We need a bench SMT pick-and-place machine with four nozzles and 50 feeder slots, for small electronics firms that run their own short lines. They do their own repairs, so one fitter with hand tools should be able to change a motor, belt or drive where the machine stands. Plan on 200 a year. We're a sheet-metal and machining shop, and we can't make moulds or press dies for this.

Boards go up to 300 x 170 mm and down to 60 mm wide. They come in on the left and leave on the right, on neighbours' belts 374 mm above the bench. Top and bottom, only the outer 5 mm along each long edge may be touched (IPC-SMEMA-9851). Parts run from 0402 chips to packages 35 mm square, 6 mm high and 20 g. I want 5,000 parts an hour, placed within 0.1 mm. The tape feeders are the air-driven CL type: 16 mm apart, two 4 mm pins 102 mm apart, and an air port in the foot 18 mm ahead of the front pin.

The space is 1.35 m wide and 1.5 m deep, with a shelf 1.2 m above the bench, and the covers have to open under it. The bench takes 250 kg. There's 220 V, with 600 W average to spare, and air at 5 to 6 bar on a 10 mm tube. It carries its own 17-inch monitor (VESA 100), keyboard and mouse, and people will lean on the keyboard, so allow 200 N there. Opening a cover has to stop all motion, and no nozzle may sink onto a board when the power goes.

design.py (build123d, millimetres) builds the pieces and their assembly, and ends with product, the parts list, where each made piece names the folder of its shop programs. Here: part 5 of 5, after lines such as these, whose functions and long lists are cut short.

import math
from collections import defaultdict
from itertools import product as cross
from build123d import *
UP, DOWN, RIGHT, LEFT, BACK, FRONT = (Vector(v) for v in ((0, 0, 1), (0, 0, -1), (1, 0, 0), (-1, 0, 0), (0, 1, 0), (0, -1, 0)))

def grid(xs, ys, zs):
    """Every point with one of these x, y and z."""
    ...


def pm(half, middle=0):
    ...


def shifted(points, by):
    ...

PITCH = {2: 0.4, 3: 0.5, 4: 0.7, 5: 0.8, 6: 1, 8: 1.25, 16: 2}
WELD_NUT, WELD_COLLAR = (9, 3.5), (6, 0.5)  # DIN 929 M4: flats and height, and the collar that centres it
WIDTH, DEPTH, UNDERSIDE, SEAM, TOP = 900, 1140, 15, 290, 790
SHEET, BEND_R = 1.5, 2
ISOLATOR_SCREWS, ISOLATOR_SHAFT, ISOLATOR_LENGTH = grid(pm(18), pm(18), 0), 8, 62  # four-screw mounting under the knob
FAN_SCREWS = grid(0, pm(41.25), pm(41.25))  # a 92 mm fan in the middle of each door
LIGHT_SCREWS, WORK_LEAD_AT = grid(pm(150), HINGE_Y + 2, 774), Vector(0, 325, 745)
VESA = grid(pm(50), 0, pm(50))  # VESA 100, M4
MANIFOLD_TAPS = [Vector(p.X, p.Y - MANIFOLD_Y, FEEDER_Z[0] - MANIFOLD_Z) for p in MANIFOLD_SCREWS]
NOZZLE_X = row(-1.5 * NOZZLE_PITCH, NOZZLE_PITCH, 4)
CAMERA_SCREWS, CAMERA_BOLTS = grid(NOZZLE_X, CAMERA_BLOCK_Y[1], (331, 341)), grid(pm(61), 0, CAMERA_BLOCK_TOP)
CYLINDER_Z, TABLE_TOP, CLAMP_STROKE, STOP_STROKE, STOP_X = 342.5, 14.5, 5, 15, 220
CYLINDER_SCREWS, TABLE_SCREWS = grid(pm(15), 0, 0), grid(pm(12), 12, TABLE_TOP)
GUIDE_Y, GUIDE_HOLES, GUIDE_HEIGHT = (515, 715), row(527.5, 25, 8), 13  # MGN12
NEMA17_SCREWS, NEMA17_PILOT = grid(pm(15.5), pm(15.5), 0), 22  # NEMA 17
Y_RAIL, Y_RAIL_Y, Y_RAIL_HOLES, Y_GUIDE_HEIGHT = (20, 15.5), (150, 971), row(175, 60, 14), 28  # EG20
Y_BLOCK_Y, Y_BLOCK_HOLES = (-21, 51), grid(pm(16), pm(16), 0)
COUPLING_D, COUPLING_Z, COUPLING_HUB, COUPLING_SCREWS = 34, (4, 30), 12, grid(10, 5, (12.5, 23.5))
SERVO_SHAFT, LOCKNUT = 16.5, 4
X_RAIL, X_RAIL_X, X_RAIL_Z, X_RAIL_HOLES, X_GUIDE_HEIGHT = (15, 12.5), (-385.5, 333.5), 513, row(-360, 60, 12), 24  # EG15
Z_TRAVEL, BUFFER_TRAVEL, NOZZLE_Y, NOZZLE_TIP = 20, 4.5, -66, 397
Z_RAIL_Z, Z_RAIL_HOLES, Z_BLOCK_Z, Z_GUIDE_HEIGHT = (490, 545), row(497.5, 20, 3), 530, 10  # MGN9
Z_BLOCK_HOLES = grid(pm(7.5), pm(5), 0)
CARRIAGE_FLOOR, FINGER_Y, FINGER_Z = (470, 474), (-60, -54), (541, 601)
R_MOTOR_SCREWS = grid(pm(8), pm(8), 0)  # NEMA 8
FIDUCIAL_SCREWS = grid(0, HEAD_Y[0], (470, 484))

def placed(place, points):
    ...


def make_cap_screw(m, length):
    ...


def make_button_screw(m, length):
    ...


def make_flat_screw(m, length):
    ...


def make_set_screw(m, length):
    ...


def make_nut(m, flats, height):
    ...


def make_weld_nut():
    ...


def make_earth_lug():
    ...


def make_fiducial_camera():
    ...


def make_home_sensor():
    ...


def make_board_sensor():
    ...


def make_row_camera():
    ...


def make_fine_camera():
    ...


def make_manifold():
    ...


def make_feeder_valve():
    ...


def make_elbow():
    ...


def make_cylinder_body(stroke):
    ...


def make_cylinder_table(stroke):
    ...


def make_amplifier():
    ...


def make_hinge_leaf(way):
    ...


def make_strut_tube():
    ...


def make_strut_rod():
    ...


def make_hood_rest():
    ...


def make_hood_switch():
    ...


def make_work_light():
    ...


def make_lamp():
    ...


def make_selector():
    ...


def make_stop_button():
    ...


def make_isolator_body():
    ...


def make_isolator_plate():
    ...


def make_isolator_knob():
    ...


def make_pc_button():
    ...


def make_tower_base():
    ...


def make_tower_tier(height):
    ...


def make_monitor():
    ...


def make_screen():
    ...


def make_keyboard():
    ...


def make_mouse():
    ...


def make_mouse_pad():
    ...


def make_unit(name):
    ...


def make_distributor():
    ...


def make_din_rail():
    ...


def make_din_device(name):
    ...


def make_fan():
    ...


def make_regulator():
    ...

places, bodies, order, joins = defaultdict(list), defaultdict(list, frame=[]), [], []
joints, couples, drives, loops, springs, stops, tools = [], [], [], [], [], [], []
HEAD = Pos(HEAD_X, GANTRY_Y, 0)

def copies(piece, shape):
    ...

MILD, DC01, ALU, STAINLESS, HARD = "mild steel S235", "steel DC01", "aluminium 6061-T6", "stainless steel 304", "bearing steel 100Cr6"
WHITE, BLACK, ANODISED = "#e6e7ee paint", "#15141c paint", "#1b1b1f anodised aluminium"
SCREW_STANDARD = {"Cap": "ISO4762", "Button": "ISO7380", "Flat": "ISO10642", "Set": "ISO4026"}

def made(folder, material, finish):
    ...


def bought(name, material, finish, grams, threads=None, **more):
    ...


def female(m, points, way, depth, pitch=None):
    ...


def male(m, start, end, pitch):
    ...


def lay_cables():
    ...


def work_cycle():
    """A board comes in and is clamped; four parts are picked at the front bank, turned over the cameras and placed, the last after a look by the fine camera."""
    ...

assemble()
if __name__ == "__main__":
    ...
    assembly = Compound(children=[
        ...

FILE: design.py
        *copies("Fiducial camera", make_fiducial_camera()),  # Fiducial camera
        *copies("Row camera", make_row_camera()),  # Row camera
        *copies("Fine camera", make_fine_camera()),  # Fine camera
        *copies("Home sensor", make_home_sensor()),  # Home sensor
        *copies("Board sensor", make_board_sensor()),  # Board sensor
        *copies("Amplifier", make_amplifier()),  # Amplifier
        *copies("Manifold", make_manifold()),  # Manifold
        *copies("Feeder valve", make_feeder_valve()),  # Feeder valve
        *copies("Elbow", make_elbow()),  # Elbow
        *copies("Cylinder", make_cylinder_body(CLAMP_STROKE)),  # Cylinder
        *copies("Cylinder table", make_cylinder_table(CLAMP_STROKE)),  # Cylinder table
        *copies("Stop cylinder", make_cylinder_body(STOP_STROKE)),  # Stop cylinder
        *copies("Stop table", make_cylinder_table(STOP_STROKE)),  # Stop table
        *copies("Fixed leaf", make_hinge_leaf(1)),  # Fixed leaf
        *copies("Moving leaf", make_hinge_leaf(-1)),  # Moving leaf
        *copies("Strut tube", make_strut_tube()),  # Strut tube
        *copies("Strut rod", make_strut_rod()),  # Strut rod
        *copies("Hood rest", make_hood_rest()),  # Hood rest
        *copies("Hood switch", make_hood_switch()),  # Hood switch
        *copies("Work light", make_work_light()),  # Work light
        *copies("Power lamp", make_lamp()),  # Power lamp
        *copies("Light selector", make_selector()),  # Light selector
        *copies("Stop button", make_stop_button()),  # Stop button
        *copies("Panel nut M22", make_nut(22, 27, 6)),  # Panel nut M22
        *copies("Weld nut", make_weld_nut()),  # Weld nut
        *copies("Earth lug", make_earth_lug()),  # Earth lug
        *copies("Isolator plate", make_isolator_plate()),  # Isolator plate
        *copies("Isolator knob", make_isolator_knob()),  # Isolator knob
        *copies("Isolator body", make_isolator_body()),  # Isolator body
        *copies("PC button", make_pc_button()),  # PC button
        *copies("Tower base", make_tower_base()),  # Tower base
        *copies("Tower ring", make_tower_tier(6)),  # Tower ring
        *copies("Tower green", make_tower_tier(42)),  # Tower green
        *copies("Tower amber", make_tower_tier(42)),  # Tower amber
        *copies("Tower red", make_tower_tier(40)),  # Tower red
        *copies("Tower cap", make_tower_tier(9)),  # Tower cap
        *copies("Monitor", make_monitor()),  # Monitor
        *copies("Screen", make_screen()),  # Screen
        *copies("Keyboard", make_keyboard()),  # Keyboard
        *copies("Mouse", make_mouse()),  # Mouse
        *copies("Mouse pad", make_mouse_pad()),  # Mouse pad
        *copies("Computer", make_unit("Computer")),  # Computer
        *copies("Servo drive", make_unit("Servo drive")),  # Servo drive
        *copies("Power supply", make_unit("Power supply")),  # Power supply
        *copies("Stepper driver", make_unit("Stepper driver")),  # Stepper driver
        *copies("Mains filter", make_unit("Mains filter")),  # Mains filter
        *copies("Cylinder valves", make_unit("Cylinder valves")),  # Cylinder valves
        *copies("Air distributor", make_distributor()),  # Air distributor
        *copies("DIN rail", make_din_rail()),  # DIN rail
        *copies("Fuse holder", make_din_device("Fuse holder")),  # Fuse holder
        *copies("Breaker", make_din_device("Breaker")),  # Breaker
        *copies("Contactor", make_din_device("Contactor")),  # Contactor
        *copies("Terminals", make_din_device("Terminals")),  # Terminals
        *copies("Fan", make_fan()),  # Fan
        *copies("Regulator", make_regulator()),  # Regulator
        *copies("Button screw M3x6", make_button_screw(3, 6)),  # Button screw M3x6
        *copies("Button screw M3x8", make_button_screw(3, 8)),  # Button screw M3x8
        *copies("Button screw M3x10", make_button_screw(3, 10)),  # Button screw M3x10
        *copies("Button screw M3x12", make_button_screw(3, 12)),  # Button screw M3x12
        *copies("Button screw M3x14", make_button_screw(3, 14)),  # Button screw M3x14
        *copies("Button screw M3x16", make_button_screw(3, 16)),  # Button screw M3x16
        *copies("Button screw M3x20", make_button_screw(3, 20)),  # Button screw M3x20
        *copies("Button screw M4x6", make_button_screw(4, 6)),  # Button screw M4x6
        *copies("Button screw M4x8", make_button_screw(4, 8)),  # Button screw M4x8
        *copies("Button screw M4x10", make_button_screw(4, 10)),  # Button screw M4x10
        *copies("Button screw M4x12", make_button_screw(4, 12)),  # Button screw M4x12
        *copies("Button screw M5x12", make_button_screw(5, 12)),  # Button screw M5x12
        *copies("Button screw M5x16", make_button_screw(5, 16)),  # Button screw M5x16
        *copies("Button screw M5x25", make_button_screw(5, 25)),  # Button screw M5x25
        *copies("Cap screw M2x8", make_cap_screw(2, 8)),  # Cap screw M2x8
        *copies("Cap screw M3x6", make_cap_screw(3, 6)),  # Cap screw M3x6
        *copies("Cap screw M3x8", make_cap_screw(3, 8)),  # Cap screw M3x8
        *copies("Cap screw M3x10", make_cap_screw(3, 10)),  # Cap screw M3x10
        *copies("Cap screw M3x12", make_cap_screw(3, 12)),  # Cap screw M3x12
        *copies("Cap screw M3x20", make_cap_screw(3, 20)),  # Cap screw M3x20
        *copies("Cap screw M3x25", make_cap_screw(3, 25)),  # Cap screw M3x25
        *copies("Cap screw M4x6", make_cap_screw(4, 6)),  # Cap screw M4x6
        *copies("Cap screw M4x8", make_cap_screw(4, 8)),  # Cap screw M4x8
        *copies("Cap screw M4x12", make_cap_screw(4, 12)),  # Cap screw M4x12
        *copies("Cap screw M4x16", make_cap_screw(4, 16)),  # Cap screw M4x16
        *copies("Cap screw M4x20", make_cap_screw(4, 20)),  # Cap screw M4x20
        *copies("Cap screw M4x25", make_cap_screw(4, 25)),  # Cap screw M4x25
        *copies("Cap screw M4x45", make_cap_screw(4, 45)),  # Cap screw M4x45
        *copies("Cap screw M5x8", make_cap_screw(5, 8)),  # Cap screw M5x8
        *copies("Cap screw M5x12", make_cap_screw(5, 12)),  # Cap screw M5x12
        *copies("Cap screw M5x16", make_cap_screw(5, 16)),  # Cap screw M5x16
        *copies("Cap screw M5x20", make_cap_screw(5, 20)),  # Cap screw M5x20
        *copies("Cap screw M5x30", make_cap_screw(5, 30)),  # Cap screw M5x30
        *copies("Cap screw M5x60", make_cap_screw(5, 60)),  # Cap screw M5x60
        *copies("Cap screw M6x16", make_cap_screw(6, 16)),  # Cap screw M6x16
        *copies("Cap screw M6x35", make_cap_screw(6, 35)),  # Cap screw M6x35
        *copies("Cap screw M6x55", make_cap_screw(6, 55)),  # Cap screw M6x55
        *copies("Cap screw M8x12", make_cap_screw(8, 12)),  # Cap screw M8x12
        *copies("Cap screw M8x25", make_cap_screw(8, 25)),  # Cap screw M8x25
        *copies("Cap screw M8x90", make_cap_screw(8, 90)),  # Cap screw M8x90
        *copies("Flat screw M3x8", make_flat_screw(3, 8)),  # Flat screw M3x8
        *copies("Flat screw M3x10", make_flat_screw(3, 10)),  # Flat screw M3x10
        *copies("Set screw M3x5", make_set_screw(3, 5)),  # Set screw M3x5
    ])

    product = {
        "name": "Four-nozzle bench SMT pick-and-place machine",
        "yearly": 200,
        "pieces": {
            "Sill tube": made("sill_tube", MILD, WHITE),
            "Leg tube": made("leg_tube", MILD, WHITE),
            "Top tube": made("top_tube", MILD, WHITE),
            "Cross tube": made("cross_tube", MILD, WHITE),
            "Foot block": made("foot_block", MILD, WHITE),
            "Pad": made("pad", MILD, WHITE),
            "Floor": made("floor", DC01, WHITE),
            "Deck": made("deck", DC01, WHITE),
            "Left lower wall": made("left_lower_wall", DC01, WHITE),
            "Right lower wall": made("right_lower_wall", DC01, WHITE),
            "Side door": made("side_door", DC01, WHITE),
            "Recess wall": made("recess_wall", DC01, WHITE),
            "Tape chute": made("tape_chute", DC01, BLACK),
            "Access panel": made("access_panel", DC01, WHITE),
            "Supply panel": made("supply_panel", DC01, WHITE),
            "Isolator pocket": made("isolator_pocket", DC01, WHITE),
            "Left band": made("left_band", DC01, WHITE),
            "Right band": made("right_band", DC01, WHITE),
            "Housing side": made("housing_side", DC01, WHITE),
            "Side panel": made("side_panel", DC01, WHITE),
            "Servo hatch": made("servo_hatch", DC01, WHITE),
            "Housing cheek": made("housing_cheek", DC01, WHITE),
            "Panel pocket": made("panel_pocket", DC01, WHITE),
            "Roof": made("roof", DC01, WHITE),
            "Tray arm": made("tray_arm", MILD, WHITE),
            "Tray tube": made("tray_tube", MILD, WHITE),
            "Keyboard tray": made("keyboard_tray", DC01, WHITE),
            "Mouse shelf": made("mouse_shelf", DC01, WHITE),
            "Monitor arm": made("monitor_arm", MILD, WHITE),
            "Tube cap": made("tube_cap", MILD, WHITE),
            "Backing plate": made("backing_plate", MILD, WHITE),
            "Switch panel": made("switch_panel", DC01, "#4a48c8 paint"),
            "Hood skin": made("hood_skin", DC01, BLACK),
            "Hood cheek": made("hood_cheek", DC01, BLACK),
            "Number bar": made("number_bar", DC01, BLACK),
            "Chain tray": made("chain_tray", DC01, BLACK),
            "Jockey stand": made("jockey_stand", DC01, BLACK),
            "Sensor flag": made("sensor_flag", DC01, BLACK),
            "Hood pane": made("hood_pane", "acrylic", "#2a1018 plastic"),
            "Diffuser": made("diffuser", "acrylic", "#e02818 plastic"),
            "Light cover": made("light_cover", STAINLESS, "stainless steel"),
            "Long pivot": made("long_pivot", ALU, "aluminium"),
            "Short pivot": made("short_pivot", ALU, "aluminium"),
            "Belt pulley": made("belt_pulley", ALU, "aluminium"),
            "Belt idler": made("belt_idler", ALU, "aluminium"),
            "Stop pin": made("stop_pin", ALU, "aluminium"),
            "Clamp bar": made("clamp_bar", ALU, "aluminium"),
            "Bed": made("bed", MILD, "blackened steel"),
            "Retainer": made("retainer", MILD, "blackened steel"),
            "Feeder plate": made("feeder_plate", ALU, ANODISED),
            "Bar stand": made("bar_stand", ALU, ANODISED),
            "Camera block": made("camera_block", ALU, ANODISED),
            "Front rail": made("front_rail", ALU, ANODISED),
            "Rear rail": made("rear_rail", ALU, ANODISED),
            "Rail stand": made("rail_stand", ALU, ANODISED),
            "Rail carrier": made("rail_carrier", ALU, ANODISED),
            "Screw support": made("screw_support", ALU, ANODISED),
            "Width motor mount": made("width_motor_mount", ALU, ANODISED),
            "Post": made("post", ALU, ANODISED),
            "Knee post": made("knee_post", ALU, ANODISED),
            "Left Y beam": made("left_y_beam", ALU, ANODISED),
            "Right Y beam": made("right_y_beam", ALU, ANODISED),
            "Y end stand": made("y_end_stand", ALU, ANODISED),
            "Pedestal": made("pedestal", ALU, ANODISED),
            "Motor housing": made("motor_housing", ALU, ANODISED),
            "Saddle": made("saddle", ALU, ANODISED),
            "X beam": made("x_beam", ALU, ANODISED),
            "Y nut bracket": made("y_nut_bracket", ALU, ANODISED),
            "X end stand": made("x_end_stand", ALU, ANODISED),
            "Head plate": made("head_plate", ALU, ANODISED),
            "X nut bracket": made("x_nut_bracket", ALU, ANODISED),
            "Z carriage": made("z_carriage", ALU, ANODISED),
            "Head shelf": made("head_shelf", ALU, ANODISED),
            "Board tab": made("board_tab", STAINLESS, "stainless steel"),
            "Belt clamp": made("belt_clamp", STAINLESS, "stainless steel"),
            "Head cover": made("head_cover", "aluminium 5052-H32", ANODISED),
            "Electrics plate": made("electrics_plate", MILD, "zinc steel"),
            "Light board": made("light_board", "FR4", "green plastic"),
            "Controller board": made("controller_board", "FR4", "green plastic"),
            "Valve board": made("valve_board", "FR4", "green plastic"),
            "Head board": made("head_board", "FR4", "green plastic"),
            "Clinch nut M3": {"bought": "CLINCH M3"},
            "Clinch nut M4": {"bought": "CLINCH M4"},
            "Clinch nut M5": {"bought": "CLINCH M5"},
            "Stud": {"bought": "STUD M3x10"},
            "Nut M3": {"bought": "ISO4032 M3"},
            "Washer M3": {"bought": "ISO7089 M3"},
            "Insert nut M3": {"bought": "ISO10511 M3"},
            "Dowel": {"bought": "ISO2338 6x20"},
            "Gland": {"bought": "GLAND M16"},
            "Locknut": bought("self-locking slotted shaft nut M12x1, 22 x 4", "steel", "blackened steel", 7, female(12, [Vector()], UP, LOCKNUT, 1)),
            "Port plug": bought("ribbed rubber blanking plug 28.5", "rubber", "black rubber", 3),
            "Panel nut M16": bought("lock nut M16x1.5 for glands", "PA6", "black plastic", 2, female(16, [Vector()], UP, 5, 1.5)),
            "Panel nut M12": bought("panel nut M12x0.75", "brass", "nickel", 2, female(12, [Vector()], UP, 3, 0.75)),
            "Spacer 1": bought("nylon spacer 3.2 x 6 x 1", "PA6", "white plastic", 0.2),
            "Spacer 3": bought("nylon spacer 3.2 x 6 x 3", "PA6", "white plastic", 0.2),
            "Spacer 4": bought("nylon spacer 3.2 x 6 x 4", "PA6", "white plastic", 0.2),
            "Spacer 6": bought("nylon spacer 3.2 x 6 x 6", "PA6", "white plastic", 0.2),
            "Bearing 623 outer": {"bought": "BEARING 623"},
            "Bearing 623 inner": {"bought": "BEARING 623"},
            "Bearing 625 outer": {"bought": "BEARING 625"},
            "Bearing 625 inner": {"bought": "BEARING 625"},
            "Bearing 6000 outer": {"bought": "BEARING 6000"},
            "Bearing 6000 inner": {"bought": "BEARING 6000"},
            "Bearing 3001 outer": bought("double-row angular contact ball bearing 3001-2RS 12x28x12", HARD, "steel", 22),
            "Bearing 3001 inner": bought("double-row angular contact ball bearing 3001-2RS 12x28x12", HARD, "steel", 9),
            "Foot": bought("levelling foot M16x45 with lock nut", "steel", "#55565a paint", 140, male(16, UP * UNDERSIDE, UP * 52, 2)),
            "Large grommet": bought("rubber grommet 34 with slit membrane", "rubber", "black rubber", 4),
            "Long grommet": bought("split rubber grommet 24 for a wall of 7.5", "rubber", "black rubber", 4),
            "Small grommet": bought("rubber grommet 14", "rubber", "black rubber", 1),
            "Cable entry": bought("split cable entry frame 68 x 30, five rubber inserts for 4 mm, IP54", "PA6", "black plastic", 14),
            "Y rail": bought("linear guide EGH20CA, rail 821", HARD, "steel", 1730),
            "Y block": bought("linear guide EGH20CA, rail 821", HARD, "steel", 240, female(5, shifted(Y_BLOCK_HOLES, UP * Y_GUIDE_HEIGHT), DOWN, 7)),
            "X rail": bought("linear guide EGH15SA, rail 719", HARD, "steel", 875),
            "X block": bought("linear guide EGH15SA, rail 719", HARD, "steel", 90, female(4, shifted(grid(pm(13), 0, 0), UP * X_GUIDE_HEIGHT), DOWN, 6)),
            "Z rail": bought("linear guide MGN9C, rail 55", HARD, "steel", 21),
            "Z block": bought("linear guide MGN9C, rail 55", HARD, "steel", 16, female(3, shifted(Z_BLOCK_HOLES, UP * Z_GUIDE_HEIGHT), DOWN, 3.5)),
            "Clamp rail": bought("linear guide MGN9C, rail 38", HARD, "steel", 14),
            "Clamp block": bought("linear guide MGN9C, rail 38", HARD, "steel", 16, female(3, shifted(Z_BLOCK_HOLES, UP * Z_GUIDE_HEIGHT), DOWN, 3.5)),
            "Width rail": bought("linear guide MGN12C, rail 200", HARD, "steel", 130),
            "Width block": bought("linear guide MGN12C, rail 200", HARD, "steel", 34, female(3, shifted(grid(pm(10), pm(7.5), 0), UP * GUIDE_HEIGHT), DOWN, 3.5)),
            "X ball screw": bought("ground ball screw 16x20 C5 with flanged nut", HARD, "steel", 1000, male(12, UP * COUPLING_Z[1], UP * 36, 1)),
            "X ball nut": bought("ground ball screw 16x20 C5 with flanged nut", HARD, "steel", 200),
            "X servo": bought("AC servo motor 220 V 200 W 0.64 Nm 3000 rpm with 17-bit encoder, short round shaft", "aluminium", "#2a2a2c paint", 780),
            "X servo shaft": bought("AC servo motor 220 V 200 W 0.64 Nm 3000 rpm with 17-bit encoder, short round shaft", "steel", "steel", 80),
            "Y ball screw": bought("ground ball screw 20x20 C5 with flanged nut", HARD, "steel", 2100, male(12, UP * COUPLING_Z[1], UP * 36, 1)),
            "Y ball nut": bought("ground ball screw 20x20 C5 with flanged nut", HARD, "steel", 320),
            "Y servo": bought("AC servo motor 220 V 400 W 1.27 Nm 3000 rpm with 17-bit encoder, short round shaft", "aluminium", "#2a2a2c paint", 1000),
            "Y servo shaft": bought("AC servo motor 220 V 400 W 1.27 Nm 3000 rpm with 17-bit encoder, short round shaft", "steel", "steel", 80),
            "Coupling": bought("disc coupling with clamp hubs 14 to 10, 34 x 26, 5 Nm rated, 10 Nm peak", "aluminium", "aluminium", 50, female(3, [Vector(p.X, -0.5, p.Z) for p in COUPLING_SCREWS], FRONT, 11)),
            "Small coupling": bought("beam coupling 5 to 5, 19 x 25", "aluminium", "aluminium", 15, female(3, grid(0, 9.5, (5, 20)), FRONT, 7)),
            "Stepper": bought("stepper motor NEMA 17 x 40, 24 V 1.5 A 0.4 Nm", "steel", "#222224 paint", 270, female(3, NEMA17_SCREWS, DOWN, 5)),
            "Stepper shaft": bought("stepper motor NEMA 17 x 40, 24 V 1.5 A 0.4 Nm", "steel", "steel", 9),
            "Z motor": bought("closed-loop stepper motor NEMA 17 x 40 with encoder and driver, 24 V 1.5 A 0.4 Nm", "steel", "#222224 paint", 310, female(3, NEMA17_SCREWS, DOWN, 5)),
            "Z motor shaft": bought("closed-loop stepper motor NEMA 17 x 40 with encoder and driver, 24 V 1.5 A 0.4 Nm", "steel", "steel", 9),
            "R motor": bought("hollow-shaft stepper motor NEMA 8 x 38, 24 V 0.6 A 0.03 Nm", "steel", "#222224 paint", 65, female(2, R_MOTOR_SCREWS, DOWN, 5)),
            "R shaft": bought("hollow-shaft stepper motor NEMA 8 x 38, 24 V 0.6 A 0.03 Nm", "steel", "steel", 7, male(5, UP * 9, UP * 16, 0.8) + male(5, DOWN * 40, DOWN * 46, 0.8)),
            "Toothed pulley": bought("GT2 pulley, 20 teeth, bore 5", "aluminium", "aluminium", 6, female(3, grid(0, 8, 4), FRONT, 5.5)),
            "Idler sleeve": bought("GT2 idler with ball bearings, 20 teeth", "steel", "steel", 3),
            "Idler wheel": bought("GT2 idler with ball bearings, 20 teeth", "aluminium", "aluminium", 3),
            "Short Z belt": bought("toothed belt GT2 144 x 6", "rubber", "black rubber", 1.2),
            "Long Z belt": bought("toothed belt GT2 232 x 6", "rubber", "black rubber", 2),
            "Width belt": bought("toothed belt GT2 1030 x 6", "rubber", "black rubber", 8),
            "Conveyor belt": bought("endless antistatic flat belt 3 x 1 x 1865", "rubber", "#1f8a55 rubber", 7),  # its path is 1867 to 1877, by the take-up
            "Lead screw": bought("lead screw Tr8x2 with bronze nut", "stainless steel 304", "steel", 95),
            "Lead nut": bought("lead screw Tr8x2 with bronze nut", "phosphor bronze", "brass", 12),
            "Buffer": bought("polyurethane buffer 28 x 16 x 19 with two steel sleeves", "TPU", "#d8d060 plastic", 12),
            "X chain": bought("drag chain 19 x 33 R75", "PA6", "black plastic", 175, flexible=True),
            "Y chain": bought("drag chain 19 x 27 R50", "PA6", "black plastic", 150, flexible=True),
            "Z spring": bought("extension spring 0.5 x 4, free length 65", "spring steel", "steel", 2),
            "Rotary joint": bought("rotary vacuum fitting M5 for 4 mm tube", "brass", "nickel", 8, female(5, [Vector()], UP, 6)),
            "Nozzle holder": bought("nozzle holder M5 with 4.5 mm spring buffer", "brass", "#3a302c paint", 14, female(5, [UP * 465], DOWN, 7)),
            "Holder plunger": bought("nozzle holder M5 with 4.5 mm spring buffer", "steel", "blackened steel", 7),
            "Small nozzle": bought("vacuum nozzle, 0.7 tip, 0.3 bore", "stainless steel 420", "steel", 2),
            "Large nozzle": bought("vacuum nozzle, 4.5 tip", "stainless steel 420", "steel", 3),
            "Ejector": bought("stackable vacuum ejector with suck and blow valves 24 V 1 W", "PBT-GF30", "#d8d8d4 plastic", 45),
            "Fiducial camera": bought("USB camera 5 V with lens and ring light", "aluminium", ANODISED, 50, female(3, [Vector(0, 0, p.Z) for p in FIDUCIAL_SCREWS], BACK, 6)),
            "Row camera": bought("USB camera 1 MP 5 V with M12 lens", "aluminium", ANODISED, 25, female(3, [Vector(0, 11, p.Z) for p in CAMERA_SCREWS[:2]], FRONT, 5)),
            "Fine camera": bought("USB camera 5 MP 5 V with lens and ring light", "aluminium", ANODISED, 220),
            "Home sensor": bought("inductive sensor 24 V, range 2.5 on steel and aluminium, NPN open collector", "PBT-GF30", "#30343a plastic", 5),
            "Board sensor": bought("fibre-optic board sensor head", "PBT-GF30", "#30343a plastic", 6),
            "Amplifier": bought("three-channel fibre amplifier 24 V, NPN open collector", "PC", "#77787c plastic", 20),
            "Manifold": bought("valve manifold with 25 3/2 solenoid valves 24 V 1 W", "aluminium", "aluminium", 330, female(4, MANIFOLD_TAPS, DOWN, 10)),
            "Feeder valve": bought("valve manifold with 25 3/2 solenoid valves 24 V 1 W", "PBT-GF30", "black plastic", 24),
            "Elbow": bought("swivel push-in elbow M5 with sealing ring, for 4 mm tube", "brass", "nickel", 4, male(5, Vector(), UP * 4, PITCH[5])),
            "Cylinder": bought("single-acting guided air cylinder, bore 10, stroke 5, spring return", "aluminium", "aluminium", 42),
            "Cylinder table": bought("single-acting guided air cylinder, bore 10, stroke 5, spring return", "steel", "steel", 18, female(3, TABLE_SCREWS, DOWN, 4.5)),
            "Stop cylinder": bought("single-acting guided air cylinder, bore 10, stroke 15, spring return", "aluminium", "aluminium", 60),
            "Stop table": bought("single-acting guided air cylinder, bore 10, stroke 15, spring return", "steel", "steel", 21, female(3, TABLE_SCREWS, DOWN, 4.5)),
            "Fixed leaf": bought("butt hinge 50 x 50", "zinc", BLACK, 35),
            "Moving leaf": bought("butt hinge 50 x 50", "zinc", BLACK, 30),
            "Strut tube": bought("gas strut 6/15, 80 N, stroke 75", "steel", BLACK, 80),
            "Strut rod": bought("gas strut 6/15, 80 N, stroke 75", "steel", "chrome", 30),
            "Hood rest": bought("rubber buffer 16 x 10 with steel washer", "rubber", "black rubber", 3),
            "Hood switch": bought("steel-sensing safety switch with dry contact, 24 V 1 A, range 8", "PBT-GF30", "black plastic", 15),
            "Work light": bought("LED bar 24 V 5 W", "aluminium", "white plastic", 110, female(3, grid([p.X for p in LIGHT_SCREWS], 0, 0), BACK, 8)),
            "Power lamp": bought("one-piece pilot lamp 22 mm 24 V", "PC", "#f0501e plastic", 15, male(22, Vector(), DOWN * 16, 1.5)),
            "Light selector": bought("one-piece selector switch 22 mm", "PA6", "black plastic", 20, male(22, Vector(), DOWN * 16, 1.5)),
            "Stop button": bought("one-piece emergency stop button 22 mm, twist release", "PA6", "#a01822 plastic", 35, male(22, Vector(), DOWN * 16, 1.5)),
            "Panel nut M22": bought("ring nut M22x1.5", "PA6", "black plastic", 3, female(22, [Vector()], UP, 6, 1.5)),
            "Weld nut": bought("hexagon weld nut DIN 929 M4", MILD, "steel", 1.2, female(4, [Vector()], UP, WELD_NUT[1])),
            "Earth lug": bought("ring terminal M4 with serrated lock washer, for the earth wire", "brass", "tin", 2),
            "Isolator plate": bought("yellow front plate 78 x 78", "PC V0", "#c89040 plastic", 35),
            "Isolator knob": bought("red padlock knob 64 for a square shaft of 8", "PC V0", "#a02818 plastic", 30),
            "Isolator body": bought("rotary isolator 2-pole 230 V 25 A, four-screw mounting 36 x 36", "PA6 V0", "#3a3a3c plastic", 140, female(4, shifted(ISOLATOR_SCREWS, DOWN * SHEET), DOWN, 10) + female(3, [UP * 20], DOWN, 10)),
            "PC button": bought("push button 12 mm", "stainless steel 304", "#55565a paint", 10, male(12, Vector(), DOWN * 20, 0.75)),
            "Tower base": bought("signal tower 30 mm 24 V 3 W", "ABS", "black plastic", 50, male(16, Vector(), DOWN * 12, 1.5)),
            "Tower ring": bought("signal tower 30 mm 24 V 3 W", "PC", "#e8e4e4 plastic", 3),
            "Tower green": bought("signal tower 30 mm 24 V 3 W", "PC", "#c8f4ec plastic", 18),
            "Tower amber": bought("signal tower 30 mm 24 V 3 W", "PC", "#f8a818 plastic", 18),
            "Tower red": bought("signal tower 30 mm 24 V 3 W", "PC", "#b82030 plastic", 18),
            "Tower cap": bought("signal tower 30 mm 24 V 3 W", "PC", "#e8e4e4 plastic", 4),
            "Monitor": bought("LCD monitor 17 inch 12 V 20 W, HDMI", "ABS", "#eceaf2 plastic", 1500, female(4, [Vector(p.X, p.Z, 0) for p in VESA], UP, 10)),
            "Screen": bought("LCD monitor 17 inch 12 V 20 W, HDMI", "glass", "#18181c plastic", 1100),
            "Keyboard": bought("USB keyboard", "ABS", "#1c1c26 plastic", 480),
            "Mouse": bought("USB mouse", "ABS", "black plastic", 80),
            "Mouse pad": bought("mouse pad", "foam", "#2a1820 rubber", 25),
            "Computer": bought("fanless industrial PC 230 V 60 W", "aluminium", "#8a8d92 paint", 2200),
            "Servo drive": bought("AC servo drive 220 V 400 W with safe torque off and dynamic brake", "PC-ABS V0", "#2c2e33 plastic", 800),
            "Power supply": bought("power supply 230 V to 24 V 14.6 A with fuse", "aluminium", "aluminium", 800),
            "Stepper driver": bought("stepper driver 24 V 2.2 A", "aluminium", "#222224 paint", 110),
            "Mains filter": bought("mains filter 250 V 10 A", "steel", "zinc steel", 150),
            "Cylinder valves": bought("valve island, three 3/2 valves 24 V 1 W, normally closed", "aluminium", "aluminium", 200),
            "Air distributor": bought("air distributor, one 8 mm inlet and six 6 mm outlets", "aluminium", "aluminium", 190),
            "DIN rail": bought("DIN rail TH35 x 200", "steel", "zinc steel", 66),
            "Fuse holder": bought("fuse holder with 10 A fuse", "PA6 V0", "#e4e4e0 plastic", 60),
            "Breaker": bought("circuit breaker 2-pole 230 V C10", "PA6 V0", "#e4e4e0 plastic", 210),
            "Contactor": bought("contactor 230 V 12 A with mirror contact, coil 24 V", "PA6 V0", "#55585c plastic", 340),
            "Terminals": bought("terminal blocks 2.5 mm2, eight with earth", "PA6 V0", "#9a9c9e plastic", 80),
            "Fan": bought("fan 92 mm 24 V 2 W", "PBT-GF30", "black plastic", 90, female(4, [Vector(p.Y, p.Z, 0) for p in FAN_SCREWS], UP, 25)),
            "Regulator": bought("filter regulator with gauge and pressure switch, 10 mm tube", "aluminium", "#c8cacc paint", 320),
            **{name: {"bought": f"{SCREW_STANDARD[name.split()[0]]} {name.split()[2]}"} for name in places if name.split()[0] in SCREW_STANDARD},
        },
        "bodies": dict(bodies), "joins": joins, "joints": joints, "couples": couples, "loops": loops, "stops": stops, "springs": springs,
        "slings": [["Y chain-1", "frame", "gantry"], ["X chain-1", "gantry", "head"]],
        "drives": drives, "tools": tools, "cables": lay_cables(), "order": order,
        "show": work_cycle(),
        "carries": [{"on": ["Keyboard tray-1"], "newtons": 200}],  # an operator who leans on it
        "spec": {"size": [None, None, 1003], "grams": 210000, "volts": 220, "watts": 600, "mates": [["Monitor arm-1", "VESA 100"]],
                 "flows": [{"of": "air", "bar": 0.8, "in": tuple(p + UP * (CARRIAGE_FLOOR[1] + 60)), "out": tuple(p + UP * (NOZZLE_TIP + 1)), "bore": bore} for p, bore in zip(placed(HEAD, grid(NOZZLE_X, NOZZLE_Y, 0)), (0.3, 0.3, 0.6, 0.6))]},
    }
